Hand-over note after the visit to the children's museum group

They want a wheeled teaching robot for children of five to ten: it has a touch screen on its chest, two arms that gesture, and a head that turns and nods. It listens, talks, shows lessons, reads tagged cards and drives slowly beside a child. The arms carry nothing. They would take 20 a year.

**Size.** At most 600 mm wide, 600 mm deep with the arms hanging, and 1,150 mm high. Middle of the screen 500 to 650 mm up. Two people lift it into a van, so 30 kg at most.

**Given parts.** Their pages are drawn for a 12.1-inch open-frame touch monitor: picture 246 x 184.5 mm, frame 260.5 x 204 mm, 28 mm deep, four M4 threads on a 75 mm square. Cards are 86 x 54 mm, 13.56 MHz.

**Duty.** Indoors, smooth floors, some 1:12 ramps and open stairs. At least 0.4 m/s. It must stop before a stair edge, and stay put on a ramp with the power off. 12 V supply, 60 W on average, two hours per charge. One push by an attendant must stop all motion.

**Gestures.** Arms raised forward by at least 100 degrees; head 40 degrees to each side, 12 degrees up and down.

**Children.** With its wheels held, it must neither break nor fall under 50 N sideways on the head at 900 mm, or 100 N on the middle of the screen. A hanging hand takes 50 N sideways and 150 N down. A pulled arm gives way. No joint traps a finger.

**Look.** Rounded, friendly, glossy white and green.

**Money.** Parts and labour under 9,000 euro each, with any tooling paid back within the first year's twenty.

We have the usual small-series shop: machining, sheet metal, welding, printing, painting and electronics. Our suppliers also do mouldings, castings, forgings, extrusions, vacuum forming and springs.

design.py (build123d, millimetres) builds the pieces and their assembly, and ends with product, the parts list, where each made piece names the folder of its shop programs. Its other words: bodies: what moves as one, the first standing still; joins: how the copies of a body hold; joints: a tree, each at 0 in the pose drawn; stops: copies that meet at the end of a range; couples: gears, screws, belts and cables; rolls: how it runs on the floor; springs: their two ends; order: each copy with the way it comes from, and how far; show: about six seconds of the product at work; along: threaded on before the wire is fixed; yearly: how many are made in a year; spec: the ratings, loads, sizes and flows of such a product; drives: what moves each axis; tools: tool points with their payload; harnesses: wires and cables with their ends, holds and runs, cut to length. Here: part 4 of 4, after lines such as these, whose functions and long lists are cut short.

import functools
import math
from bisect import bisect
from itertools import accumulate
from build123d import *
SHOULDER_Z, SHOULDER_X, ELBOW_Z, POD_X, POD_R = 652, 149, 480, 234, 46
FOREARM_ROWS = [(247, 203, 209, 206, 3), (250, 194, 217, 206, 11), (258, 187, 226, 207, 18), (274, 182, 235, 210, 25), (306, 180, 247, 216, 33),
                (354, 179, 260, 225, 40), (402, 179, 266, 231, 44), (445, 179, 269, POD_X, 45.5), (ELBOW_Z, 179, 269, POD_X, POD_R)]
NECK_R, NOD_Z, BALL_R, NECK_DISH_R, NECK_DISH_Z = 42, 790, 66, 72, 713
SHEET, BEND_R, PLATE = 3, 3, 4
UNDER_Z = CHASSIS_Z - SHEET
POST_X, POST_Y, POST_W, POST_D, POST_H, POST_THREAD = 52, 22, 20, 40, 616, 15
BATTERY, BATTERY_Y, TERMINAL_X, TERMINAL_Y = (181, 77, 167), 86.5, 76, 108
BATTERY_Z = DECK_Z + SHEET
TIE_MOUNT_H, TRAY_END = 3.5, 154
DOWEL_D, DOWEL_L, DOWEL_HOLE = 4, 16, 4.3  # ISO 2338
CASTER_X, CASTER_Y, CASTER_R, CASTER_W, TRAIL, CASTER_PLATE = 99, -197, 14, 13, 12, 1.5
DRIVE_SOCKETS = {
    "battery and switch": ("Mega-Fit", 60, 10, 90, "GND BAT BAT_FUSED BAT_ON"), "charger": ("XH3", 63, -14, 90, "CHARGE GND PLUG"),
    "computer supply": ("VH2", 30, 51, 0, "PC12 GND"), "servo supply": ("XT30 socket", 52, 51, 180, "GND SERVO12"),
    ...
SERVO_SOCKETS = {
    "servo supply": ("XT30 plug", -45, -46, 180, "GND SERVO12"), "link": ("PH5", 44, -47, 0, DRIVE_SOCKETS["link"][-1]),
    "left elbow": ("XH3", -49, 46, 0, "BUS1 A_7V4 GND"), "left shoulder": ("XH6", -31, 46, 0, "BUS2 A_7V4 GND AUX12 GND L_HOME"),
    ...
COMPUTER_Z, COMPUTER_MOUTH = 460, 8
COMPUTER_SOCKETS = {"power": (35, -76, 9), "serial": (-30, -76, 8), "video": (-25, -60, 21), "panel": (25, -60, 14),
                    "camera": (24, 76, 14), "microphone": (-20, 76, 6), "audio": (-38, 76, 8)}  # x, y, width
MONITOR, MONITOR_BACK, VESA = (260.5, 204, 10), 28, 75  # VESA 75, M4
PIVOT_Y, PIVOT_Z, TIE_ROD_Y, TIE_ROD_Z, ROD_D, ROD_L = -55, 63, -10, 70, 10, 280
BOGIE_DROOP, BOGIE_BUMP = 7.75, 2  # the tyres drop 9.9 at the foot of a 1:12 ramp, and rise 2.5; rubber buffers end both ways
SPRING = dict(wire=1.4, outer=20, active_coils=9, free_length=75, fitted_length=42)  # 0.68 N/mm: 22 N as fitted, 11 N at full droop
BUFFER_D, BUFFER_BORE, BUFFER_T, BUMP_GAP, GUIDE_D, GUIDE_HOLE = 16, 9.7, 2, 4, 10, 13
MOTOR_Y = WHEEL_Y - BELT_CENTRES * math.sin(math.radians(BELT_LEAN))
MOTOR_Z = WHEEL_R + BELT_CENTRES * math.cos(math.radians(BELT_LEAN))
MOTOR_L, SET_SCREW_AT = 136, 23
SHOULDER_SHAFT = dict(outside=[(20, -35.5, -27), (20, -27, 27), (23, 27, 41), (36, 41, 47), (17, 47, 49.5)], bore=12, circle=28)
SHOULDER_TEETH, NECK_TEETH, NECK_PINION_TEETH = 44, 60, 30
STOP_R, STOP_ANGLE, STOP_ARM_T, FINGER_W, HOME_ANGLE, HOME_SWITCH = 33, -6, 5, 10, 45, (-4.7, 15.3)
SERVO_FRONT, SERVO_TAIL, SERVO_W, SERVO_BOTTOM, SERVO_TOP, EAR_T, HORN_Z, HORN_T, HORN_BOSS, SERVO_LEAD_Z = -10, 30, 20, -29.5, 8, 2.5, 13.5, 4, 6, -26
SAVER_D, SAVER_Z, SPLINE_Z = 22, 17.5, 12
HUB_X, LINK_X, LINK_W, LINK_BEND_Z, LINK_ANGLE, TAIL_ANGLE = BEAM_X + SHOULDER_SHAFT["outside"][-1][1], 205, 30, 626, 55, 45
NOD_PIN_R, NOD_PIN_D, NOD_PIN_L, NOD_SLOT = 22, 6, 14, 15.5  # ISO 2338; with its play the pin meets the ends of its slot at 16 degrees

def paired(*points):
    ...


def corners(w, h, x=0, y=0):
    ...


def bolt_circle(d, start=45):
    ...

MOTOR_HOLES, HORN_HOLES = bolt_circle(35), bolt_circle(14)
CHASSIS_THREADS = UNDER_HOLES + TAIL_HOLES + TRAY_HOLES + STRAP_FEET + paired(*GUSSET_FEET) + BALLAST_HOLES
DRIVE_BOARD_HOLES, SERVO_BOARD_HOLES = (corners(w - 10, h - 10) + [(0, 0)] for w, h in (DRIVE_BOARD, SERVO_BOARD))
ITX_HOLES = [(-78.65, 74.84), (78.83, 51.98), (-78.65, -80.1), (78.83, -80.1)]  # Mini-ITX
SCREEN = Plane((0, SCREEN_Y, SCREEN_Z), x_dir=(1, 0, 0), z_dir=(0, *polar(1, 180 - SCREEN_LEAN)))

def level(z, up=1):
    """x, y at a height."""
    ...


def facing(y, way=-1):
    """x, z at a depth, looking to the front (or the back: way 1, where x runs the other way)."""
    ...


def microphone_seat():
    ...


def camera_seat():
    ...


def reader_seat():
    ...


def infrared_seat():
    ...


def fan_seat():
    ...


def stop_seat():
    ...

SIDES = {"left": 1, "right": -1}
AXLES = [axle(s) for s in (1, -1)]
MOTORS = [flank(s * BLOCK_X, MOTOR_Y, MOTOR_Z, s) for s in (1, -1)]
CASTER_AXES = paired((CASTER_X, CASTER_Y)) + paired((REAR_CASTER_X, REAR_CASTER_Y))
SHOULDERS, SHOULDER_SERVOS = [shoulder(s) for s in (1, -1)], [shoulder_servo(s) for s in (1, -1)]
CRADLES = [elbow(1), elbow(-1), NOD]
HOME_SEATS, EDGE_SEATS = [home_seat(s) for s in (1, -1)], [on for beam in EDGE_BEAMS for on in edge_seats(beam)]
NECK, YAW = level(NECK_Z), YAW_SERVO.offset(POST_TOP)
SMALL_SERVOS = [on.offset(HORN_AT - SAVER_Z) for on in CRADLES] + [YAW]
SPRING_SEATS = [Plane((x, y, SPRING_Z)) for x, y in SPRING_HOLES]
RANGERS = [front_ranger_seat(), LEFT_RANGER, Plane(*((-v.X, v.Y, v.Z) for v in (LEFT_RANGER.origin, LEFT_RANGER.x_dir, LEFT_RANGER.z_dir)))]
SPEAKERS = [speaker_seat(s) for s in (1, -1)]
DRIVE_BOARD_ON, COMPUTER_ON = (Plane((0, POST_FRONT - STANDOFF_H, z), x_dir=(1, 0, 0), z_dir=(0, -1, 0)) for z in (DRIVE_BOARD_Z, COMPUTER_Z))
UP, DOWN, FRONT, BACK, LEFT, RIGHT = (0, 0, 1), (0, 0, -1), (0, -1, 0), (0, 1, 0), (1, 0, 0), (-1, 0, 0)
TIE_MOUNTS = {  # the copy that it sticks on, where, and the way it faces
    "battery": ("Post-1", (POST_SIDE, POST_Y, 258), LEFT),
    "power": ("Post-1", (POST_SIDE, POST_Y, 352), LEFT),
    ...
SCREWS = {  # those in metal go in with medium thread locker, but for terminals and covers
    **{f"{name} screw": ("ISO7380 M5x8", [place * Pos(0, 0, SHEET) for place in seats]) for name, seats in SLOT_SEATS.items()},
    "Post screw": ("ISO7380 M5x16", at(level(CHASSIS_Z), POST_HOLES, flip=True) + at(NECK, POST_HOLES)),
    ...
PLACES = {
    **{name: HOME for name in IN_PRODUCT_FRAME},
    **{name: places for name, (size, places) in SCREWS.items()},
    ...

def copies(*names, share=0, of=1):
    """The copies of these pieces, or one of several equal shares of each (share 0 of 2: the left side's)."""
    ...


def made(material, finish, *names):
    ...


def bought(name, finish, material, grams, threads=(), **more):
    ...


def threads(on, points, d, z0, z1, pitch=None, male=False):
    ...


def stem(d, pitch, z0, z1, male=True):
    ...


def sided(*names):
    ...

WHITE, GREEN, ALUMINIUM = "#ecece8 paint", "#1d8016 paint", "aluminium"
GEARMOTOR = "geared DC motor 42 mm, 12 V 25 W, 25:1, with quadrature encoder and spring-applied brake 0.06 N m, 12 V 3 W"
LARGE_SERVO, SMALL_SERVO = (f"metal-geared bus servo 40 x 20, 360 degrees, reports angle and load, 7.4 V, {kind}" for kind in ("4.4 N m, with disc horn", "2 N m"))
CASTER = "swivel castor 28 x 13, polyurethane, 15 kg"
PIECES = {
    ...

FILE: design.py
    **made("acetal (POM)", "white plastic", "Shoulder pinion", "Neck gear", "Pivot bush"),
    **made("brass C360", "brass", "Shoulder gear", "Neck pinion"),
    **made("FR4", "green plastic", "Drive board", "Servo board"),
    **{name: {"bought": size} for name, (size, _) in SCREWS.items()},
    **{f"{name} bearing {ring}": {"bought": f"BEARING {size}"} for name, size in (("Wheel", 6001), ("Shoulder", 6804), ("Idler", 625)) for ring in ("inner", "outer")},
    "Neck bearing inner": bought("ball bearing 6806-2Z, 30 x 42 x 7", "steel", "steel", 10), "Neck bearing outer": bought("ball bearing 6806-2Z, 30 x 42 x 7", "steel", "steel", 16),
    **{f"Output bearing {ring}": bought("ball bearing 6706-2Z, 30 x 37 x 4, static rating 950 N", "steel", "steel", grams) for ring, grams in (("inner", 3), ("outer", 5))},
    "Nod stop pin": {"bought": f"ISO2338 {NOD_PIN_D}x{NOD_PIN_L}"}, "Buffer": bought(f"rubber buffer ring {BUFFER_D} x {BUFFER_BORE} x {BUFFER_T}, 80 Shore A", "black rubber", "rubber NR", 0.4),
    "Axle clip": {"bought": "DIN6799 9"}, "Dowel": {"bought": f"ISO2338 {DOWEL_D}x{DOWEL_L}"}, "Insert": {"bought": "INSERT M4x6"},
    "Shoulder stop nut": {"bought": "ISO7040 M5"}, "Neck stop nut": {"bought": "ISO4032 M5"},
    "Clutch spring": bought("crest-to-crest wave spring 30 x 21 with shim ends, free height 7, 225 N at 4", "steel", "spring steel", 7),  # its waves are not drawn
    "Clutch lining": bought("friction lining 40 x 20.2 x 1, dry, coefficient 0.35", "dark grey plastic", "bakelite", 2),
    "Home switch": bought("inductive proximity sensor M5 x 20, range 1.5, 12 V, NPN", "stainless steel", "steel", 4, stem(5, 0.5, *HOME_SWITCH)),
    "Home switch nut": bought("thin nut M5 x 0.5", "stainless steel", "steel", 0.5, stem(5, 0.5, 0, 2.5, False)),
    "Bogie rod": bought(f"ground shaft {ROD_D} f7 x {ROD_L}, hard-chromed", "steel", "steel", 147),
    "Battery pad": bought("self-adhesive foam pad 40 x 40 x 4.5", "black rubber", "foam", 1),
    "Standoff": {"bought": "STANDOFF M3x10"}, "Main switch": {"bought": "SWITCH rocker"}, "Charge socket": {"bought": "JACK 5.5x2.1"},
    "Weld stud": bought("flangeless weld stud M3 x 8", "steel", "steel", 0.4, stem(3, 0.5, 0, 8)), "Stud nut": {"bought": "ISO10511 M3"},
    "Socket nut": {"bought": "ISO4035 M8x1"}, "Panel nut": {"bought": "ISO4035 M12x1"},
    "Shoulder circlip": bought("snap ring for bores SB 32, without lugs, 1.5 x 2.3", "blackened steel", "spring steel", 2, flexible=True),
    "Neck circlip": bought("snap ring for bores SB 42, without lugs, 1.5 x 2.3", "blackened steel", "spring steel", 3, flexible=True),
    "Spindle circlip": bought("snap ring for shafts SW 30, without lugs, 1.5 x 2.3", "blackened steel", "spring steel", 3, flexible=True),
    "Clutch nut": bought("self-locking shaft nut M20 x 1, KM4 size", "zinc steel", "steel", 20, stem(20, 1, 0, 6, False)),
    "Slot nut": bought("T-slot nut M5, slot 6, with a sprung ball that holds it in place", "zinc steel", "steel", 2.5, stem(5, 0.8, -0.5, -5.4, False)),
    "Key": bought("parallel key DIN 6885 A 4 x 4 x 16", "steel", "steel", 2), "Wheel washer": bought("washer ISO 7093 M5", "zinc steel", "steel", 1.5),
    "Wheel": bought("drive wheel 150 x 24, rubber tyre, keyed bore 12", "grey rubber", "PA6", 320),
    "Wheel pulley": bought("timing pulley HTD 5M, 32 teeth, bore 12", ALUMINIUM, "aluminium", 75, threads(facing(0, 1), [(0, SET_SCREW_AT)], 4, 6, 13)),
    "Motor pulley": bought("timing pulley HTD 5M, 16 teeth, bore 8", ALUMINIUM, "aluminium", 20, threads(facing(0, 1), [(0, SET_SCREW_AT)], 4, 4, 10)),
    "Belt": bought("timing belt HTD 250-5M-9", "black rubber", "rubber", 9),
    "Gearmotor": bought(GEARMOTOR, "zinc steel", "steel", 680, threads(Plane.XY, MOTOR_HOLES, 4, 0, -8)), "Gearmotor shaft": bought(GEARMOTOR, "steel", "steel", 13),
    "Caster plate": bought(CASTER, "zinc steel", "steel", 16), "Caster fork": bought(CASTER, "zinc steel", "steel", 18), "Caster wheel": bought(CASTER, "#18b4f0 plastic", "polyurethane", 8),
    "Shoulder servo": bought(LARGE_SERVO, "black plastic", "aluminium", 72), "Shoulder servo horn": bought(LARGE_SERVO, ALUMINIUM, "aluminium", 5, threads(Plane.XY, HORN_HOLES, 3, HORN_Z, HORN_Z - HORN_T)),
    "Servo": bought(SMALL_SERVO, "black plastic", "aluminium", 60), "Servo shaft": bought(SMALL_SERVO, "steel", "steel", 2, stem(3, 0.5, SPLINE_Z, SPLINE_Z - 6, False)),
    "Servo saver": bought("overload hub (servo saver) for 25 splines, gives at 1.6 N m and centres itself", ALUMINIUM, "aluminium", 12, threads(Plane.XY, HORN_HOLES, 3, SAVER_Z, SAVER_Z - 5)),
    "Battery": bought("sealed lead battery 12 V 18 Ah", "dark grey plastic", "ABS", 5500, threads(level(BATTERY[2]), paired((TERMINAL_X, TERMINAL_Y - BATTERY_Y)), 5, 2, -8)),
    "Fuse holder": bought("panel fuse holder 5 x 20, rated 16 A, with 16 A slow fuse", "black plastic", "PA6", 12, stem(12, 1, 0, -12)),
    "Monitor": bought("open-frame touch monitor 12.1 inch, 12 V 10 W, LVDS and USB", "#bfe4f2 plastic", "steel", 1300, threads(level(-MONITOR_BACK), corners(VESA, VESA), 4, 0, 8)),
    "Computer": bought("Mini-ITX computer with heat sink, flash disk, radio and TTL serial port, 9-18 V 20 W", "#1f5a34 plastic", "FR4", 520),
    "Ranger": bought("ultrasonic ranger 40 kHz, 5 V", "black plastic", "FR4", 10), "Edge sensor": bought("infrared distance sensor 100 to 800 mm, 5 V", "black plastic", "ABS", 4),
    "Tag reader": bought("RFID reader module 13.56 MHz with antenna, 5 V", "#1f5a34 plastic", "FR4", 18),
    "Infrared dome": bought("infrared transceiver in a panel dome, 5 V", "#b4b6c4 plastic", "PC", 6, stem(12, 1, 0, -14)),
    "Speaker": bought("loudspeaker 52 mm, 8 ohm 3 W", "black plastic", "steel", 70), "Fan": bought("fan 50 x 10, 12 V 1 W", "black plastic", "PBT", 20),
    "Stop button": bought("emergency stop button 22 mm, short body, latching, 1 NC", "red plastic", "PA6", 28, stem(22, 1, 0, -12)),
    "Stop button nut": bought("ring nut M22 x 1", "black plastic", "PA6", 2, stem(22, 1, 0, 5, False)),
    "Camera": bought("USB bullet camera 14 mm, 5 V", "black plastic", "aluminium", 12), "Microphone": bought("electret microphone 9.7 mm with socket", "black plastic", "aluminium", 2),
    "Tie mount": bought("self-adhesive cable tie mount 12.5 mm", "white plastic", "PA6", 0.4),
}
TAPPED = {
    "Chassis": threads(Plane.XY, CHASSIS_THREADS, 4, 0, PLATE),
    "Shoulder shaft": stem(20, 1, *SHOULDER_SHAFT["outside"][0][1:]) + threads(Plane.XY, bolt_circle(SHOULDER_SHAFT["circle"], 0), 3, *SHOULDER_SHAFT["outside"][-2][1:]),
}
for name, planned in TAPPED.items():
    PIECES[name]["threads"] = planned

BODIES, JOINS, JOINTS, COUPLES, DRIVES = {"frame": ["Chassis-1"]}, [], [], [], []


def hinge(name, on, moves, point, axis, limits=None, **more):
    JOINTS.append({"name": name, "type": "hinge", "on": on, "moves": moves, "at": point, "axis": axis, **({"range": limits} if limits else {}), **more})


def joined(how, host, guests):
    JOINS.extend([guest, host, how] for guest in guests)


BODIES["bogie"] = copies(*sided("Bearing block"), "Bogie rod", "Rod set screw", "Wheel bearing outer", "Motor plate", "Motor plate screw", "Gearmotor", "Motor screw", "Belt")
hinge("bogie", "frame", "bogie", (0, PIVOT_Y, PIVOT_Z), LEFT, [-BOGIE_DROOP, BOGIE_BUMP], holds_by="load")  # the floor moves it against its springs
CRADLE_SET = ("Servo cradle", "Cradle screw", "Ear screw", "Bearing bridge", "Bridge screw", "Output bearing outer", "Idler pin", "Idler bearing inner")
HUB_SET = ("Output hub", "Output bearing inner", "Output screw", "Horn screw", "Idler bearing outer")
OUTPUT = [copies("Servo shaft", "Servo saver", "Saver screw", share=k, of=4) for k in range(4)]
for k, (side, s) in enumerate(SIDES.items()):
    n, mine, third = k + 1, functools.partial(copies, share=k, of=2), functools.partial(copies, share=k, of=3)
    BODIES[f"{side} wheel"] = mine("Axle", "Wheel", "Wheel bearing inner", "Axle spacer", "Axle clip", "Wheel pulley", "Key", "Wheel washer", "Wheel screw") + mine("Pulley set screw")[:1]
    BODIES[f"{side} motor shaft"] = mine("Gearmotor shaft", "Motor pulley") + mine("Pulley set screw")[1:]
    BODIES[f"{side} pinion"] = mine("Shoulder servo horn", "Shoulder pinion") + third("Pinion screw")
    # The shoulder gear is held by friction only, and slips on the shaft under overload
    BODIES[f"{side} upper arm"] = (mine("Shoulder shaft", "Shoulder bearing inner", "Inner spacer", "Clutch spacer", "Clutch plate", "Shoulder gear", "Clutch spring", "Clutch nut",
                                        "Clutch lining", "Stop arm", "Hub screw", "Arm link", "Elbow plate", "Link screw", "Sleeve screw", "Sleeve clamp screw", "Shutter screw")
                                   + third(*CRADLE_SET) + copies(f"Upper arm front {side}", f"Upper arm rear {side}", f"Elbow shutter {side}") + [f"Servo-{n}"])
    BODIES[f"{side} forearm"] = (copies(f"Forearm {side}", f"Forearm cover {side}") + mine("Forearm link", "Forearm screw", "Cover screw", "Tip screw")
                                 + third(*HUB_SET) + OUTPUT[k])
    hinge(f"{side} wheel", "bogie", f"{side} wheel", AXLES[k].origin, LEFT)
    hinge(f"{side} motor shaft", "bogie", f"{side} motor shaft", MOTORS[k].origin, LEFT)
    hinge(f"{side} shoulder", "frame", f"{side} upper arm", SHOULDERS[k].origin, RIGHT, [-30, 120])
    hinge(f"{side} pinion", "frame", f"{side} pinion", SHOULDER_SERVOS[k].origin, RIGHT)
    hinge(f"{side} elbow", f"{side} upper arm", f"{side} forearm", (s * POD_X, 0, ELBOW_Z), RIGHT, [0, 90])
    COUPLES += [{"follows": f"{side} motor shaft", "drive": f"{side} wheel", "between": [f"Motor pulley-{n}", f"Wheel pulley-{n}"], "belt": f"Belt-{n}"},
                {"follows": f"{side} pinion", "drive": f"{side} shoulder", "ratio": -1, "between": [f"Shoulder pinion-{n}", f"Shoulder gear-{n}"]}]
    DRIVES += [{"joint": f"{side} wheel", "by": mine("Gearmotor", "Gearmotor shaft"), "rated": 2, "peak": 3.2, "speed": 382, "brake": True},  # peak: at the bridge's 3.6 A
               {"joint": f"{side} shoulder", "by": mine("Shoulder servo", "Shoulder servo horn"), "rated": 1.4, "peak": 2.5, "speed": 60},  # peak: the clutch slips
               {"joint": f"{side} elbow", "by": [f"Servo-{n}", f"Servo shaft-{n}"], "rated": 0.7, "peak": 1.6, "speed": 60}]  # peak, here and at the head: the saver gives
    joined("press", f"Axle-{n}", mine("Wheel bearing inner"))  # the other rings of wheels, shoulders and neck are push fits between shoulders and clips
    joined("glue", f"Axle-{n}", mine("Wheel screw"))  # thread locker
    joined("glue", f"Forearm cover {side}-1", third("Idler bearing outer"))  # potted: the epoxy sets with the cover screwed on, so the bearing stays in line with the output bearing
    joined("press", f"Gusset {side}-1", mine("Pivot bush"))
    joined("press", f"Elbow plate-{n}", third("Idler pin"))
    joined("press", f"Post-{n}", [name for name, place in zip(copies("Dowel"), PLACES["Dowel"]) if s * place.position.X > 0])
for plate, lining in zip(copies("Clutch plate"), copies("Clutch lining")):
    joined("glue", plate, [lining])
CASTERS = ("left caster", "right caster", "left rear caster", "right rear caster")
for n, (name, (x, y)) in enumerate(zip(CASTERS, CASTER_AXES), 1):
    BODIES[f"{name} fork"], BODIES[name] = [f"Caster fork-{n}"], [f"Caster wheel-{n}"]
    hinge(f"{name} swivel", "frame", f"{name} fork", (x, y, UNDER_Z - 3), UP)
    hinge(name, f"{name} fork", name, (x, y + TRAIL, CASTER_R), LEFT)
BODIES["neck"] = copies("Neck spindle", "Neck bearing inner", "Spindle circlip", "Neck gear", "Neck yoke", "Yoke screw") + copies(*CRADLE_SET, share=2, of=3) + ["Servo-3"]
BODIES["neck pinion"] = OUTPUT[3] + ["Neck pinion-1"] + copies("Pinion screw", share=2, of=3)
BODIES["head"] = (copies("Head frame", "Idler cheek", "Nod stop pin", "Cheek screw", "Face shell", "Face screw", *sided("Eye"), "Microphone", "Hood", "Hood screw", "Lens ring", "Camera")
                  + copies(*HUB_SET, share=2, of=3) + OUTPUT[2])
MOUNT = {name: f"Tie mount-{n}" for n, name in enumerate(TIE_MOUNTS, 1)}
BODIES["neck"].append(MOUNT["yoke"])
BODIES["head"].append(MOUNT["head"])
hinge("head yaw", "frame", "neck", NECK.origin, UP, [-45, 45])
hinge("neck pinion", "frame", "neck pinion", YAW.origin, UP)
hinge("head pitch", "neck", "head", (0, 0, NOD_Z), LEFT, [-15, 15])
COUPLES.append({"follows": "neck pinion", "drive": "head yaw", "ratio": -NECK_TEETH / NECK_PINION_TEETH, "between": ["Neck pinion-1", "Neck gear-1"]})
DRIVES += [{"joint": "head yaw", "by": ["Servo-4", "Servo shaft-4"], "rated": 1.3, "peak": 2.9, "speed": 60},
           {"joint": "head pitch", "by": ["Servo-3", "Servo shaft-3"], "rated": 0.7, "peak": 1.6, "speed": 45}]
FRONT_STANDOFFS = len(DRIVE_BOARD_HOLES + ITX_HOLES)
joined("glue", "Idler cheek-1", ["Idler bearing outer-3"])  # retaining compound, here, on the output bearings and on the bogie's rods
for seat, ring in zip(copies("Bearing bridge", "Output hub"), copies("Output bearing outer", "Output bearing inner")):
    joined("glue", seat, [ring])
joined("glue", "Bearing block left-1", copies("Bogie rod"))
joined("press", "Neck yoke-1", ["Idler pin-3"])
joined("press", "Idler cheek-1", ["Nod stop pin-1"])
# The standoffs clinch into the sheet, and the knurled inserts are melted in; heads and knurls are not drawn
joined("press", "Front tray-1", copies("Standoff")[:FRONT_STANDOFFS])
joined("press", "Rear tray-1", copies("Standoff")[FRONT_STANDOFFS:])
joined("press", "Chest shield-1", copies("Insert")[:4])
joined("press", "Hatch-1", copies("Insert")[4:6])
joined("press", "Base rear-1", copies("Insert")[6:])
joined("weld", "Underplate-1", copies("Weld stud", of=2))
joined("weld", "Tail plate-1", copies("Weld stud", share=1, of=2))
joined("snap", "Rear panel-1", ["Main switch-1"])
for clip, groove in zip(copies("Shoulder circlip", "Neck circlip", "Spindle circlip"), copies("Shoulder housing", "Neck housing", "Neck spindle")):
    joined("snap", groove, [clip])  # each is pushed along until it springs into its groove
joined("glue", "Face shell-1", copies(*sided("Eye"), "Microphone"))
joined("glue", "Lens ring-1", ["Hood-1", "Camera-1"])  # silicone, so that the camera can be pushed out
for host, buffer in zip(("Chassis-1", "Spring guide-1", "Chassis-1", "Spring guide-2"), copies("Buffer")):
    joined("glue", host, [buffer])
joined("glue", "Battery strap-1", copies("Battery pad"))
joined("glue", "Base front-1", ["Front grille-1"])
joined("glue", "Base rear-1", ["Rear grille-1"])
for name, (host, _, _) in TIE_MOUNTS.items():
    joined("glue", host, [MOUNT[name]])


# ---------------------------------------------------------------- order of assembly
def put(what, way=None, travel=40):
    return [{"put": [what] if isinstance(what, str) else what, **({"from": way, "travel": travel} if way else {})}]


def driven(names, travel=25):
    """Screws, nuts and mounts, each along its own axis."""
    ways = {}
    for copy in names:
        name, _, n = copy.rpartition("-")
        ways.setdefault(tuple(round(v, 5) for v in Plane(PLACES[name][int(n) - 1]).z_dir), []).append(copy)
    return [step for way, some in ways.items() for step in put(some, way, travel)]


def mounts_on(*hosts):
    return driven([MOUNT[name] for name, (host, _, _) in TIE_MOUNTS.items() if host in hosts], 10)


def aside(name, steps, way, travel):
    """A group that is built on the bench and then brought in."""
    return [{"group": name, "steps": steps}] + put("@" + name, way, travel)


def behind(on):
    return tuple(-on.z_dir)


def bearing(name, n):
    return [f"{name} bearing outer-{n}", f"{name} bearing inner-{n}"]


def caster_carrier(plate, k):
    half = functools.partial(copies, share=k, of=2)
    casters = [step for parts in zip(half("Caster plate"), half("Caster fork"), half("Caster wheel")) for step in put(list(parts), DOWN)]
    return aside(plate.lower(), put(copies(plate)) + driven(half("Weld stud")) + casters + driven(half("Stud nut"), 40), DOWN, 30)


def wheel_drive(k, side):
    n, mine, out, inward = k + 1, functools.partial(copies, share=k, of=2), (LEFT, RIGHT)[k], (RIGHT, LEFT)[k]
    # The bearings are pressed onto the axle by their inner rings, and then slide into the block with it.
    cartridge = (put(mine("Axle")) + put(bearing("Wheel", 2 * n), inward) + put(mine("Axle spacer"), inward) + put(bearing("Wheel", 2 * n - 1), inward)
                 + put(mine("Axle clip"), (FRONT, BACK)[k]))
    return aside(f"{side} drive",
                 put(f"Bearing block {side}-1") + ([] if k else put(copies("Bogie rod"), inward)) + aside(f"{side} axle", cartridge, out, 40)
                 + put(mine("Motor plate"), out, 60) + driven(mine("Motor plate screw"))
                 + put(mine("Gearmotor", "Gearmotor shaft"), inward) + driven(mine("Motor screw")) + put(mine("Wheel pulley", "Motor pulley"), out, 50)
                 + [{"put": mine("Belt"), "in_place": "wound"}]  # the belt is endless: it is looped over both pulleys and slides on with them
                 + driven(mine("Pulley set screw"), 12) + put(mine("Key"), UP, 15) + put(mine("Wheel"), out)
                 + put(mine("Wheel washer"), out) + driven(mine("Wheel screw")), out, ROD_L)


def spring_strut(k, side):
    mine = functools.partial(copies, share=k, of=2)
    return (driven(mine("Rod set screw"), 20) + put(mine("Bogie spring"), UP)
            + aside(f"{side} guide", put(mine("Spring guide")) + put(mine("Buffer")[1:], DOWN), UP, 80) + driven(mine("Guide screw")))


def shoulder_joint(k):
    n, mine, third, out, inward = k + 1, functools.partial(copies, share=k, of=2), functools.partial(copies, share=k, of=3), (LEFT, RIGHT)[k], (RIGHT, LEFT)[k]
    clutch = [*mine("Clutch spacer", "Stop arm"), f"Clutch plate-{2 * n - 1}", f"Clutch lining-{2 * n - 1}", *mine("Shoulder gear"), f"Clutch lining-{2 * n}", f"Clutch plate-{2 * n}",
              *mine("Clutch spring", "Clutch nut")]
    return (driven(mine("Shoulder stop screw")) + driven(mine("Shoulder stop nut")) + put(mine("Shoulder housing"), out) + driven(third("Housing screw")) + put(bearing("Shoulder", 2 * n - 1), out)
            + put(mine("Outer spacer", "Inner spacer"), out) + put(bearing("Shoulder", 2 * n), out) + put(mine("Shoulder circlip"), out) + put(mine("Shoulder shaft"), out, 70)
            + [step for copy in clutch for step in put(copy, inward)] + put(mine("Shoulder servo", "Shoulder servo horn"), out, 70) + driven(third("Servo screw"))
            + put(mine("Shoulder pinion"), inward) + driven(third("Pinion screw")) + driven(mine("Home switch")) + driven(mine("Home switch nut")))


def saver(k):
    return driven(OUTPUT[k][1:2], 12) + driven(OUTPUT[k][2:], 15)


def idler_pin(k):
    return put(f"Idler pin-{k + 1}", behind(CRADLES[k]), 20)


def cradled_servo(k):
    third, out = functools.partial(copies, share=k, of=3), tuple(CRADLES[k].z_dir)
    return (put(third("Servo cradle"), out, 20) + driven(third("Cradle screw"), 12)
            + put([f"Servo-{k + 1}", f"Servo shaft-{k + 1}"], out, 35)
            + aside(f"bridge {k + 1}", put(third("Bearing bridge")) + put(bearing("Output", k + 1), out) + put(third("Output hub"), out), out, 25)
            + driven(third("Ear screw"), 20) + driven(third("Bridge screw"), 48) + saver(k))


def arm_link(k, side):
    """The link is screwed to the hub first and to the saver last, so that the servo's shaft stays free of side load."""
    mine, third, out, inward = functools.partial(copies, share=k, of=2), functools.partial(copies, share=k, of=3), (LEFT, RIGHT)[k], (RIGHT, LEFT)[k]
    return aside(f"{side} arm", put(mine("Elbow plate")) + idler_pin(k) + cradled_servo(k) + put(mine("Forearm link"), out) + driven(third("Output screw")) + driven(third("Horn screw"))
                 + put(f"Elbow shutter {side}-1", inward, 20) + driven(mine("Shutter screw"))
                 + put(mine("Arm link"), out) + driven(mine("Link screw")), out, 40) + driven(mine("Hub screw"))


def arm_covers(k, side):
    mine, out, inward = functools.partial(copies, share=k, of=2), (LEFT, RIGHT)[k], (RIGHT, LEFT)[k]
    return (put(f"Forearm {side}-1", out, 80) + driven(mine("Forearm screw"), 85)
            + aside(f"{side} elbow cover", put(f"Forearm cover {side}-1") + put(bearing("Idler", k + 1), out), inward, 20) + driven(mine("Cover screw", "Tip screw"), 40)
            + put(f"Upper arm front {side}-1", FRONT, 60) + put(f"Upper arm rear {side}-1", BACK, 60) + driven(mine("Sleeve screw", "Sleeve clamp screw")))


def fitted(copy, on, screws):
    """A module that goes onto the inside of a shell."""
    return put(copy, behind(on), 25) + driven(screws, 18)


def edge_sensors(*pair):
    return [step for k in pair for step in fitted(f"Edge sensor-{k + 1}", EDGE_SEATS[k], copies("Sensor screw", share=k, of=4))]


def drum_side(k, side):
    mine, out = functools.partial(copies, share=k, of=2), (LEFT, RIGHT)[k]
    return (put(mine("Ring"), out) + driven(mine("Ring screw"))
            + aside(f"{side} dome", put(f"Dome {side}-1") + fitted(f"Ranger-{k + 2}", RANGERS[k + 1], copies("Ranger screw", share=k + 1, of=3)), out, 50) + driven(mine("Dome screw")))


def on_both_sides(steps):
    return [step for k, side in enumerate(SIDES) for step in steps(k, side)]


LAST_THIRD = functools.partial(copies, share=2, of=3)
ORDER = [
    # base
    *put("Chassis-1"), *put(copies("Post"), UP), *driven(copies("Post screw")[:4]), *put(copies("Slot nut"), UP, POST_H), *driven(copies("Dowel")),
    *on_both_sides(lambda k, side: aside(f"{side} gusset", put(f"Gusset {side}-1") + driven([f"Pivot bush-{k + 1}"]), (LEFT, RIGHT)[k], 40)),
    *driven(copies("Gusset screw")), *put("Battery tray-1", UP), *driven(copies("Deck screw")),
    *put(copies("Buffer")[::2], UP), *on_both_sides(wheel_drive), *on_both_sides(spring_strut),
    *caster_carrier("Underplate", 0), *driven(copies("Underplate screw")), *caster_carrier("Tail plate", 1), *driven(copies("Tail screw")), *put("Ballast plate-1", DOWN), *driven(copies("Ballast screw")), *mounts_on("Post-1", "Post-2"),
    # supply, boards and screen
    *aside("rear panel", put("Rear panel-1") + put(copies("Main switch", "Charge socket", "Fuse holder"), BACK) + driven(["Socket nut-1", "Panel nut-1"], 35), BACK, 60),
    *driven(copies("Panel screw")),
    *aside("front tray", put("Front tray-1") + put(copies("Standoff")[:FRONT_STANDOFFS], BACK) + mounts_on("Front tray-1"), FRONT, 40), *driven(copies("Front tray screw")),
    *aside("rear tray", put("Rear tray-1") + put(copies("Standoff")[FRONT_STANDOFFS:], FRONT) + mounts_on("Rear tray-1"), BACK, 40), *driven(copies("Rear tray screw")),
    *put(["Drive board-1", "Computer-1"], FRONT), *put("Servo board-1", BACK), *driven(copies("Board screw")),
    *aside("screen", put("Screen bracket-1") + put("Monitor-1", tuple(SCREEN.z_dir)) + driven(copies("Monitor screw")), FRONT, 80), *driven(copies("Screen bracket screw")),
    # shoulders and neck
    *aside("shoulders", put("Shoulder beam-1") + shoulder_joint(0) + shoulder_joint(1) + mounts_on("Shoulder beam-1"), BACK, 110), *driven(copies("Beam screw")),
    *aside("neck", put("Neck plate-1") + put("Neck stop screw-1", UP) + put("Neck stop nut-1", UP) + put("Neck housing-1", DOWN) + driven(LAST_THIRD("Housing screw")) + put(bearing("Neck", 1), UP)
           + put(bearing("Neck", 2), UP) + put("Neck circlip-1", UP) + put("Neck spindle-1", UP) + put("Spindle circlip-1", DOWN) + put(["Servo-4", "Servo shaft-4"], DOWN)
           + driven(LAST_THIRD("Servo screw")) + saver(3) + put("Neck pinion-1", UP) + driven(LAST_THIRD("Pinion screw")) + put("Neck gear-1", UP)
           + aside("yoke", put("Neck yoke-1") + idler_pin(2), UP, 40) + driven(copies("Yoke screw")) + mounts_on("Neck yoke-1") + cradled_servo(2), UP, 70), *driven(copies("Post screw")[4:]),
    {"put": ["Neck collar-1"], "path": [(0, 0, 40), (-8, 0, 0), (0, 0, 150)]}, *driven(copies("Collar screw"), 50),
    *put("Head frame-1", LEFT, 12), *driven(LAST_THIRD("Output screw"), 12), *driven(LAST_THIRD("Horn screw"), 12),
    *aside("idler cheek", put("Idler cheek-1") + put("Nod stop pin-1", LEFT) + put(bearing("Idler", 3), LEFT), RIGHT, 10), *driven(copies("Cheek screw")), *mounts_on("Head frame-1"),
    # arms, battery, then the harnesses
    *on_both_sides(arm_link),
    {"put": ["Battery-1"], "path": [(0, 0, 3), (0, 120, 0)]}, *driven(copies("Terminal screw"), 15),  # they come out again for the rings, with the fuse drawn
    *aside("strap", put("Battery strap-1") + driven(copies("Battery pad"), 10) + mounts_on("Battery strap-1"), BACK, 100), *driven(copies("Strap foot screw", "Strap screw")),
    # covers
    *on_both_sides(arm_covers),
    *aside("shield", put("Chest shield-1") + driven(copies("Insert")[:4]) + fitted("Tag reader-1", reader_seat(), copies("Reader screw")) + edge_sensors(0, 1)
           + put("Infrared dome-1", tuple(infrared_seat().z_dir)) + driven(["Panel nut-2"], 18), FRONT, 200), *driven(copies("Shield screw")),
    *aside("lower back", put("Lower back-1") + [step for k in (0, 1) for step in fitted(f"Speaker-{k + 1}", SPEAKERS[k], copies("Speaker screw", share=k, of=2))]
           + edge_sensors(2, 3), BACK, 230),
    *aside("upper back", put("Upper back-1") + put(copies(*sided("Fin")), UP) + driven(copies("Fin screw")) + fitted("Fan-1", fan_seat(), copies("Fan screw"))
           + put("Stop button-1", tuple(stop_seat().z_dir)) + driven(copies("Stop button nut")), BACK, 140), *driven(copies("Back screw"), 80),
    *aside("base rear", put("Base rear-1") + driven(copies("Insert")[6:]) + put("Rear grille-1", FRONT, 140), BACK, 320), *driven(copies("Skirt screw")),
    *aside("base front", put("Base front-1") + put("Front grille-1", BACK, 140) + fitted("Ranger-1", RANGERS[0], copies("Ranger screw", of=3)), FRONT, 210),
    *driven(copies("Base seam screw"), 110), *aside("hatch", put("Hatch-1") + driven(copies("Insert")[4:6]), FRONT, 180), *driven(copies("Hatch screw")),
    *on_both_sides(drum_side),
    *aside("face", put("Face shell-1") + put(copies(*sided("Eye")), FRONT) + put("Microphone-1", BACK), FRONT, 120), *driven(copies("Face screw")),
    *aside("hood", put("Hood-1") + aside("camera", put("Lens ring-1") + put("Camera-1", BACK), FRONT, 40), BACK, 220), *driven(copies("Hood screw"), 110),
    *put("Battery door-1", BACK, 180), *driven(copies("Door screw"), 110),
]

# ---------------------------------------------------------------- wiring
# Rails                source                                              feeds
#   BAT 12 V, 16 A     18 Ah battery, panel fuse; 11 A at rated load       drive board J1: the relay K1 and the fuse F5
#   BAT_FUSED, 5 A     BAT through F5                                      the main switch, a 6 A rocker, on AWG16
#   CHARGE 19 V, 2 A   a 19 V 3.4 A mains adapter in the charge socket     the drive board's charger (J2): 2 A, 14.4 V, then 13.5 V, into BAT_FUSED;
#                                                                          while the plug opens the socket's third contact, the wheels stay braked
#   +12V, 3.1 A        the main switch, and Q5, which opens under 10.8 V   PC12 and AUX12
#   PC12, 4 A          drive board J3                                      computer, and through it monitor, camera and microphone
#   VM 12 V, 7.9 A     BAT through the 16 A relay K1 and the soft-start    both wheel bridges, BRAKE12 (1.1 A) and SERVO12
#                      transistor Q2; the stop button cuts both, and the controller reads the voltage behind each
#   SERVO12, 5 A       drive board J4                                      servo board J1: two XL4015 give 7.4 V, 4 A each
#   AUX12, 1.1 A       drive board, link cable J8                          fan, stop loop, home switches, and a 5 V 1 A converter on each board
# Load                 driver or input                                     harness
#   wheel motors       DRV8874, limited to 3.6 A; encoders to the ATmega644  Left motor, Right motor (J5, J6)
#   wheel brakes       Q6 and Q7; without current, springs apply them      Left motor, Right motor (J5, J6)
#   shoulders, elbows  rail A left, rail B right; bus of the ATmega328PB   each its own lead (servo board J3, J4, J7, J8)
#   home switches      ATmega328PB                                         Left and Right shoulder (servo board J4, J7)
#   head yaw, pitch    rails A and B                                       Yaw, Head (servo board J5, J6)
#   rangers            ATmega644                                           Front, Left and Right ranger (J11 to J13)
#   floor sensors      ATmega644 in front, ATmega328PB behind              Front floor sensors (J10), Rear floor sensors (servo board J14)
#   reader, infrared   ATmega644                                           Shield (J9)
#   speakers           PAM8403, from the computer's line output            Audio, Left and Right speaker (servo board J13, J9, J10)
#   fan, stop button   AUX12                                               Fan, Stop (servo board J11, J12)
HARNESSES = []
SIGNAL_COLOURS = ("yellow", "white", "green", "blue", "orange")


def harness(name, ends, runs, wires=(), holds=None, cables=()):
    HARNESSES.append({"name": name, "after": "Strap screw-2", "ends": ends, "holds": holds or {}, "runs": runs, "wires": list(wires), "cables": list(cables)})


def header(sockets, name):
    """A socket of one of the two boards."""
    return {"board": "Drive board-1" if sockets is DRIVE_SOCKETS else "Servo board-1", "ref": f"J{list(sockets).index(name) + 1}", "keyed": f"label: {name}"}


def end(copy, by, on, spot, out=DOWN, row=LEFT, **more):
    """A plug, terminal or lead of a bought part, given in that part's frame."""
    way = lambda v: on.from_local_coords(v) - on.origin
    return {"on": copy, "by": by, "at": on.from_local_coords(spot), "out": way(out), "row": way(row), **more}


def computer(name, by):
    return end("Computer-1", by, COMPUTER_ON, (*COMPUTER_SOCKETS[name][:2], COMPUTER_MOUTH), UP)


def tie(name, way, bundle):
    _, spot, facing_way = TIE_MOUNTS[name]
    return {"tie": MOUNT[name], "at": Vector(spot) + Vector(facing_way) * (TIE_MOUNT_H + 0.2 + bundle / 2), "along": way}


def wires(sockets, name, a, b, size, amps, pins=None):
    """From pins of a board's socket (all, if none are named) to the pins of the other end in turn."""
    nets = sockets[name][-1].split()
    colour = lambda n: "black" if nets[n - 1] == "GND" else "red" if any(mark in nets[n - 1] for mark in ("V", "12", "BAT", "CHARGE")) else SIGNAL_COLOURS[n % 5]
    return [[nets[n - 1], f"{a}.{n}", f"{b}.{k}", f"{size} {colour(n)}", amps] for k, n in enumerate(pins or range(1, len(nets) + 1), 1)]


def lead(name, sockets, socket, far, via, size, amps, cover="twisted", holds=None):
    """One socket of a board to one other end, pin for pin."""
    harness(name, {"board": header(sockets, socket), "far": far}, [{"via": ["board", *via, "far"], "cover": cover}], wires(sockets, socket, "board", "far", size, amps), holds)


def battery_ring(side):
    return end("Battery-1", "ring M5", level(BATTERY_Z + BATTERY[2] + 2), (side * TERMINAL_X, TERMINAL_Y, 0), FRONT, UP)


def servo_lead(copy, on):
    return end(copy, "lead", on, (SERVO_FRONT, 0, SERVO_LEAD_Z), RIGHT, UP, pitch=1.5)


def floor_sensors(name, sockets, first, hold, stem_run, *branches):
    """From a board's socket to a tie, and on to a left and a right sensor."""
    eyes = {side: end(f"Edge sensor-{k + 1}", "JST PH 3", EDGE_SEATS[k], (0, 0, -7.5), keyed=f"label: {side}") for k, side in enumerate(SIDES, first)}
    harness(f"{name} floor sensors", {"board": header(sockets, "floor sensors"), **eyes},
            [["board", *stem_run, "tray"], *({"via": ["tray", *way, side], "cover": "twisted"} for side, way in zip(SIDES, branches))],
            [wire for side, pins in zip(SIDES, ((1, 2, 3), (4, 5, 6))) for wire in wires(sockets, "floor sensors", "board", side, "AWG28", 0.03, pins)], {"tray": hold})


FUSE_ON, SWITCH_ON, JACK_ON = (Plane(PLACES[name][0]) for name in ("Fuse holder", "Main switch", "Charge socket"))
harness("Battery lead", {"plus": battery_ring(1), "fuse": end("Fuse holder-1", "spade 4.8", FUSE_ON, (0, 0, -30))},
        [["plus", 115, (68, 80, 222), (35, 58, 242), (25, 58, 266), "fuse"]], [["CELL", "plus.1", "fuse.1", "AWG14 silicone red", 11]])
harness("Supply",
        {"board": header(DRIVE_SOCKETS, "battery and switch"), "charger": header(DRIVE_SOCKETS, "charger"), "minus": battery_ring(-1),
         "fuse": end("Fuse holder-1", "spade 4.8", FUSE_ON, (-5, 0, -24), RIGHT, UP), "switch": end("Main switch-1", "spade 4.8", SWITCH_ON, (0, 0, -17), pitch=7),
         "jack": end("Charge socket-1", "solder", JACK_ON, (0, 0, -13), pitch=2.5, after="Charge socket-1")},
        [["minus", 88, (-68, 84, 220), "strap", 115, (36, 88, 232), (64, 68, 250), "post"], ["fuse", 85, (58, 80, 272), (70, 55, 262), "post"],
         ["switch", 160, (-20, 68, 280), (5, 62, 290), (52, 60, 286), (70, 50, 266), "post"], ["jack", 130, (3, 84, 268), (14, 76, 257), (55, 66, 258), "post"],
         ["post", 118, (80, -2, 260), (86, -34, 268), (74, -54, 270), "board"], ["post", 72, (77, -2, 252), (76, -24, 246), "charger"]],
        [wire for far, *how in (("minus", "AWG14 silicone", 11, [1]), ("fuse", "AWG14 silicone", 11, [2]), ("switch", "AWG16 silicone", 3.1, [3, 4]))
         for wire in wires(DRIVE_SOCKETS, "battery and switch", "board", far, *how)]
        + wires(DRIVE_SOCKETS, "charger", "charger", "jack", "AWG22", 2), {"post": tie("battery", FRONT, 8.4), "strap": tie("minus", LEFT, 3.6)})
lead("Computer supply", DRIVE_SOCKETS, "computer supply", computer("power", "JST VH 2"), [95, (33, -42, 348)], "AWG18", 2.5)
lead("Serial", DRIVE_SOCKETS, "serial", computer("serial", "JST PH 3"), [90, (-30, -34, 348)], "AWG26", 0.01)
lead("Servo supply", DRIVE_SOCKETS, "servo supply", header(SERVO_SOCKETS, "servo supply"), [115, (68, -38, 314), (80, -10, 320), (72, 18, 332), "post", 130, (68, 28, 376), (58, 56, 390), (46, 84, 414)],
     "AWG18", 3, holds={"post": tie("power", UP, 4.8)})
lead("Link", DRIVE_SOCKETS, "link", header(SERVO_SOCKETS, "link"), [110, (-66, -30, 314), (-79, -8, 320), (-71, 18, 332), "post", 125, (-67, 28, 376), (-58, 56, 390), (-45, 76, 414)],
     "AWG26", 0.6, holds={"post": tie("link", UP, 3.6)})
lead("Front ranger", DRIVE_SOCKETS, "front ranger", end("Ranger-1", "JST PH 4", RANGERS[0], (0, 0, -7.6)), [150, (-58, -38, 236), (-28, -42, 240), (-4, -46, 266)], "AWG26", 0.02)
floor_sensors("Front", DRIVE_SOCKETS, 0, tie("front edge", UP, 3.2), [55, (-14, -26, 324), (-16, -10, 338)],
              [210, (-14, -24, 368), (20, -84, 392), (44, -116, 388)], [200, (-18, -24, 368), (-38, -84, 392), (-45, -116, 388)])
floor_sensors("Rear", SERVO_SOCKETS, 2, tie("rear edge", DOWN, 3.2), [60, (20, 76, 428), (10, 60, 419)],
              [140, (18, 54, 398), (60, 52, 414), (94, 50, 446)], [155, (-4, 54, 398), (-60, 52, 414), (-94, 50, 446)])
harness("Shield",
        {"board": header(DRIVE_SOCKETS, "reader and infrared"), "reader": end("Tag reader-1", "JST PH 4", reader_seat(), (0, -18, -7.6)),
         "dome": end("Infrared dome-1", "JST GH 4", infrared_seat(), (0, 0, -16))},
        [["board", 55, (0, -26, 324), (0, -10, 338), "tray"], {"via": ["tray", 222, (0, -22, 366), (-30, -70, 375), (-25, -110, 405), "reader"], "cover": "twisted"},
         {"via": ["tray", 205, (2, -22, 364), (35, -70, 362), (25, -115, 372), "dome"], "cover": "twisted"}],
        [wire for far, pins in (("reader", (1, 2, 3, 4)), ("dome", (5, 6, 7, 8))) for wire in wires(DRIVE_SOCKETS, "reader and infrared", "board", far, "AWG28", 0.1, pins)],
        {"tray": tie("chest", UP, 3.6)})
for name, socket, plug, kind, d, amps in (("Video", "video", "DF13 14", "LVDS cable", 4, 0.5), ("Touch and backlight", "panel", "JST PH 6", "USB and power cable", 4, 0.9)):
    x = COMPUTER_SOCKETS[socket][0]
    harness(name, {"computer": computer(socket, plug), "monitor": end("Monitor-1", plug, SCREEN, (x, -55, -19), FRONT)}, [["computer", 200, (x, -70, 408), (x, -120, 470), "monitor"]],
            cables=[{"kind": kind, "d": d, "from": "computer", "to": "monitor", "amps": amps}])
lead("Audio", SERVO_SOCKETS, "audio", computer("audio", "JST PH 3"), [160, (-70, 78, 500), (-68, 70, 555), (-38, 52, 572), "post", 90, (-37, -12, 570), (-38, -32, 552)], "AWG26", 0.01,
     holds={"post": tie("audio", FRONT, 2.8)})
lead("Fan", SERVO_SOCKETS, "fan", end("Fan-1", "lead", fan_seat(), (0, -25, -5), FRONT, pitch=1.4), [120, (-66, 90, 515), (-62, 94, 548)], "AWG26", 0.1)
lead("Stop", SERVO_SOCKETS, "stop button", end("Stop button-1", "spade 2.8", stop_seat(), (0, 0, -20), pitch=8), [140, (64, 88, 525), (60, 80, 565), (48, 60, 596)], "AWG22", 0.05)
lead("Yaw", SERVO_SOCKETS, "head yaw", servo_lead("Servo-4", YAW), [145, (16, 78, 545), (22, 64, 595), (26, 52, 628)], "AWG24 silicone", 0.7)
harness("Head",
        {"board": header(SERVO_SOCKETS, "head pitch"), "servo": servo_lead("Servo-3", SMALL_SERVOS[2]), "usb": computer("camera", "USB-A"), "input": computer("microphone", "JST PH 2"),
         "camera": end("Camera-1", "micro USB", camera_seat(), (0, 0, -26)), "microphone": end("Microphone-1", "JST ZH 2", microphone_seat(), (0, 0, -12))},
        [["board", 160, (-16, 76, 545), (-20, 45, 568), (-22, 0, 570), (-8, -10, 572), "tray"], ["usb", 160, (14, -74, 526), (0, -52, 520), (0, -20, 556), "tray"],
         ["input", 75, (-14, -30, 548), (-3, -12, 570), "tray"],
         ["tray", 165, (0, 0, 640), (0, 0, 686), "yoke"], ["yoke", 43, "servo"], ["yoke", 166, (-4, -2, 757), (30, -4, 761), (42, -8, 790), (33, -28, 826), "frame"],
         ["frame", 200, (20, -15, 885), (6, 14, 908), (0, 16, 942), "camera"], ["frame", 150, (26, -42, 882), (20, -62, 856), (6, -60, 816), "microphone"]],
        wires(SERVO_SOCKETS, "head pitch", "board", "servo", "AWG24 silicone", 0.7), {"tray": tie("neck", UP, 5), "yoke": tie("yoke", UP, 5), "frame": tie("head", UP, 3.8)},
        [{"kind": "USB robot cable", "d": 2.6, "from": "usb", "to": "camera", "amps": 0.2},
         {"kind": "2x0.05 screened robot cable", "d": 1.8, "from": "input", "to": "microphone",  # a twisted pair; its screen is earthed at the computer only
          "cores": [["MIC", "1", "1", "white", 0.01], ["MIC_GND", "2", "2", "black", 0.01]]}])

for k, (side, s) in enumerate(SIDES.items()):
    n, title = k + 1, side.capitalize()
    way = lambda *points: [(s * x, y, z) for x, y, z in points]
    harness(f"{title} motor", {"board": header(DRIVE_SOCKETS, f"{side} motor"), "motor": end(f"Gearmotor-{n}", "lead", MOTORS[k], (0, 18, 6.5 - MOTOR_L), BACK, UP, pitch=1.8)},
            [{"via": ["board", 105, (DRIVE_SOCKETS[f"{side} motor"][1] - 4, -48, 194), (s * 12 + 4, -30, 164), "motor"], "cover": "braid"}],
            [[net, a, b, wire if "_M" in net else wire.replace("AWG20", "AWG26"), amps if "_M" in net else 0.25 if "BRAKE" in net else 0.02]
             for net, a, b, wire, amps in wires(DRIVE_SOCKETS, f"{side} motor", "board", "motor", "AWG20", 2.2)])
    lead(f"{title} ranger", DRIVE_SOCKETS, f"{side} ranger", end(f"Ranger-{n + 1}", "JST PH 4", RANGERS[n], (0, 0, -7.6)),
         [130, *way((64, -40, 205), (70, -50, 140)), "motor", 155, *way((108, -64, 126), (116, -96, 126), (146, -90, 92))], "AWG26", 0.02,
         holds={"motor": {"tie": f"Gearmotor-{n}", "at": (s * 92, MOTOR_Y - 21.9, MOTOR_Z), "along": LEFT}})
    lead(f"{title} speaker", SERVO_SOCKETS, f"{side} speaker", end(f"Speaker-{n}", "JST PH 2", SPEAKERS[k], (0, 19, -12)), [140, *way((72, 74, 446), (102, 58, 450), (108, 58, 488))], "AWG26", 0.4)
    harness(f"{title} shoulder",
            {"board": header(SERVO_SOCKETS, f"{side} shoulder"), "servo": servo_lead(f"Shoulder servo-{n}", SHOULDER_SERVOS[k]),
             "home": end(f"Home switch-{n}", "lead", HOME_SEATS[k], (0, 0, HOME_SWITCH[1]), UP, pitch=1.1)},
            [["board", 125, *way((38, 82, 540), (86, 62, 568)), "beam"], {"via": ["beam", 98, *way((102, 53, 620), (130, 44, 616), (137, 26, 609)), "servo"], "cover": "twisted"},
             ["beam", 125, *way((100, 54, 630), (122, 44, 655), (135, 20, 671)), "housing", 33, *way((138, -16, 674)), "home"]],
            [wire for far, *how in (("servo", "AWG24 silicone", 1.3, (1, 2, 3)), ("home", "AWG28 silicone", 0.02, (4, 5, 6)))
             for wire in wires(SERVO_SOCKETS, f"{side} shoulder", "board", far, *how)],
            {"beam": tie(f"{side} shoulder", UP, 3.8), "housing": {"tie": f"Shoulder housing-{n}", "at": (s * 137, 0, SHOULDER_Z + 20.4), "along": FRONT}})
    harness(f"{title} elbow", {"board": header(SERVO_SOCKETS, f"{side} elbow") | {"fitted_in_place": True}, "servo": servo_lead(f"Servo-{n}", SMALL_SERVOS[k])},
            [["board", 108, *way((50, 68, 542), (70, 46, 572)), "beam",
              222, *way((73, 34, 626), (68, 20, 645), (68, 5, SHOULDER_Z), (84, 0, SHOULDER_Z), (168, 0, SHOULDER_Z), (179, 0, 641)), "link",
              110, *way((208, 12, 610), (209, 20, 592), (206, 19, 560)), "sleeve", 24, "pod", 25, "servo"]],
            wires(SERVO_SOCKETS, f"{side} elbow", "board", "servo", "AWG24 silicone", 0.7),
            {"beam": tie(f"{side} elbow", UP, 3),
             "link": {"tie": f"Arm link-{n}", "at": (s * 192, 0, 619), "along": (s * math.tan(math.radians(LINK_ANGLE)), 0, -1)},
             **{name: {"tie": f"Elbow plate-{n}", "at": (s * (LINK_X - PLATE / 2), LINK_W / 2 + 1.6, ELBOW_Z + rise), "along": DOWN} for name, rise in (("sleeve", 50), ("pod", 26))}})

product = {
    "name": "Teaching robot with chest screen",
    "yearly": 20,
    "pieces": PIECES, "bodies": BODIES, "joins": JOINS, "joints": JOINTS, "couples": COUPLES, "drives": DRIVES, "order": ORDER, "harnesses": HARNESSES,
    "stops": [{"joint": "bogie", "at": angle, "between": ["Bearing block left-1", buffer]} for angle, buffer in ((-BOGIE_DROOP, "Buffer-1"), (BOGIE_BUMP, "Buffer-2"))],
    "springs": [{"copy": copy, "from": ["bogie", on.origin], "to": ["frame", on.offset(SPRING["fitted_length"]).origin]} for copy, on in zip(copies("Bogie spring"), SPRING_SEATS)],
    "rolls": {"along": FRONT, "wheels": [["left wheel", "Wheel-1"], ["right wheel", "Wheel-2"], *([name, f"Caster wheel-{n}"] for n, name in enumerate(CASTERS, 1))]},
    "tools": [{"on": f"Forearm {side}-1", "at": (s * FOREARM_ROWS[0][3], 0, FOREARM_ROWS[0][0]), "payload_kg": 0} for side, s in SIDES.items()],  # the arms only gesture
    "show": [
        {"move": {"roll": 350, "head pitch": -8}, "seconds": 1.5},
        {"move": {"right shoulder": 100, "right elbow": 70, "head yaw": -35}, "seconds": 1.7},
        {"move": {"right elbow": 30}, "seconds": 0.7},
        {"move": {"right shoulder": 35, "right elbow": 80, "left shoulder": 80, "left elbow": 50, "head yaw": 35, "head pitch": 12}, "seconds": 1.4},
        {"move": {"right shoulder": 0, "right elbow": 0, "left shoulder": 0, "left elbow": 0, "head yaw": 0, "head pitch": 0}, "seconds": 1.4},
    ],
    # 60 W is the mean; all branches at their rated current take 132 W.
    "spec": {"size": [540, None, 1016], "grams": 28000, "volts": 12, "watts": 60, "run_hours": 2,
             "loads": [*({"on": "Forearm left-1", "newtons": newtons, "way": way, "at": (FOREARM_ROWS[0][3], 0, FOREARM_ROWS[0][0])} for newtons, way in ((50, LEFT), (150, DOWN))),
                       {"on": "Hood-1", "newtons": 50, "way": LEFT, "at": (-110, 0, 900)},
                       {"on": "Monitor-1", "newtons": 100, "way": BACK, "at": SCREEN.origin}]},  # a child's pull and push
}
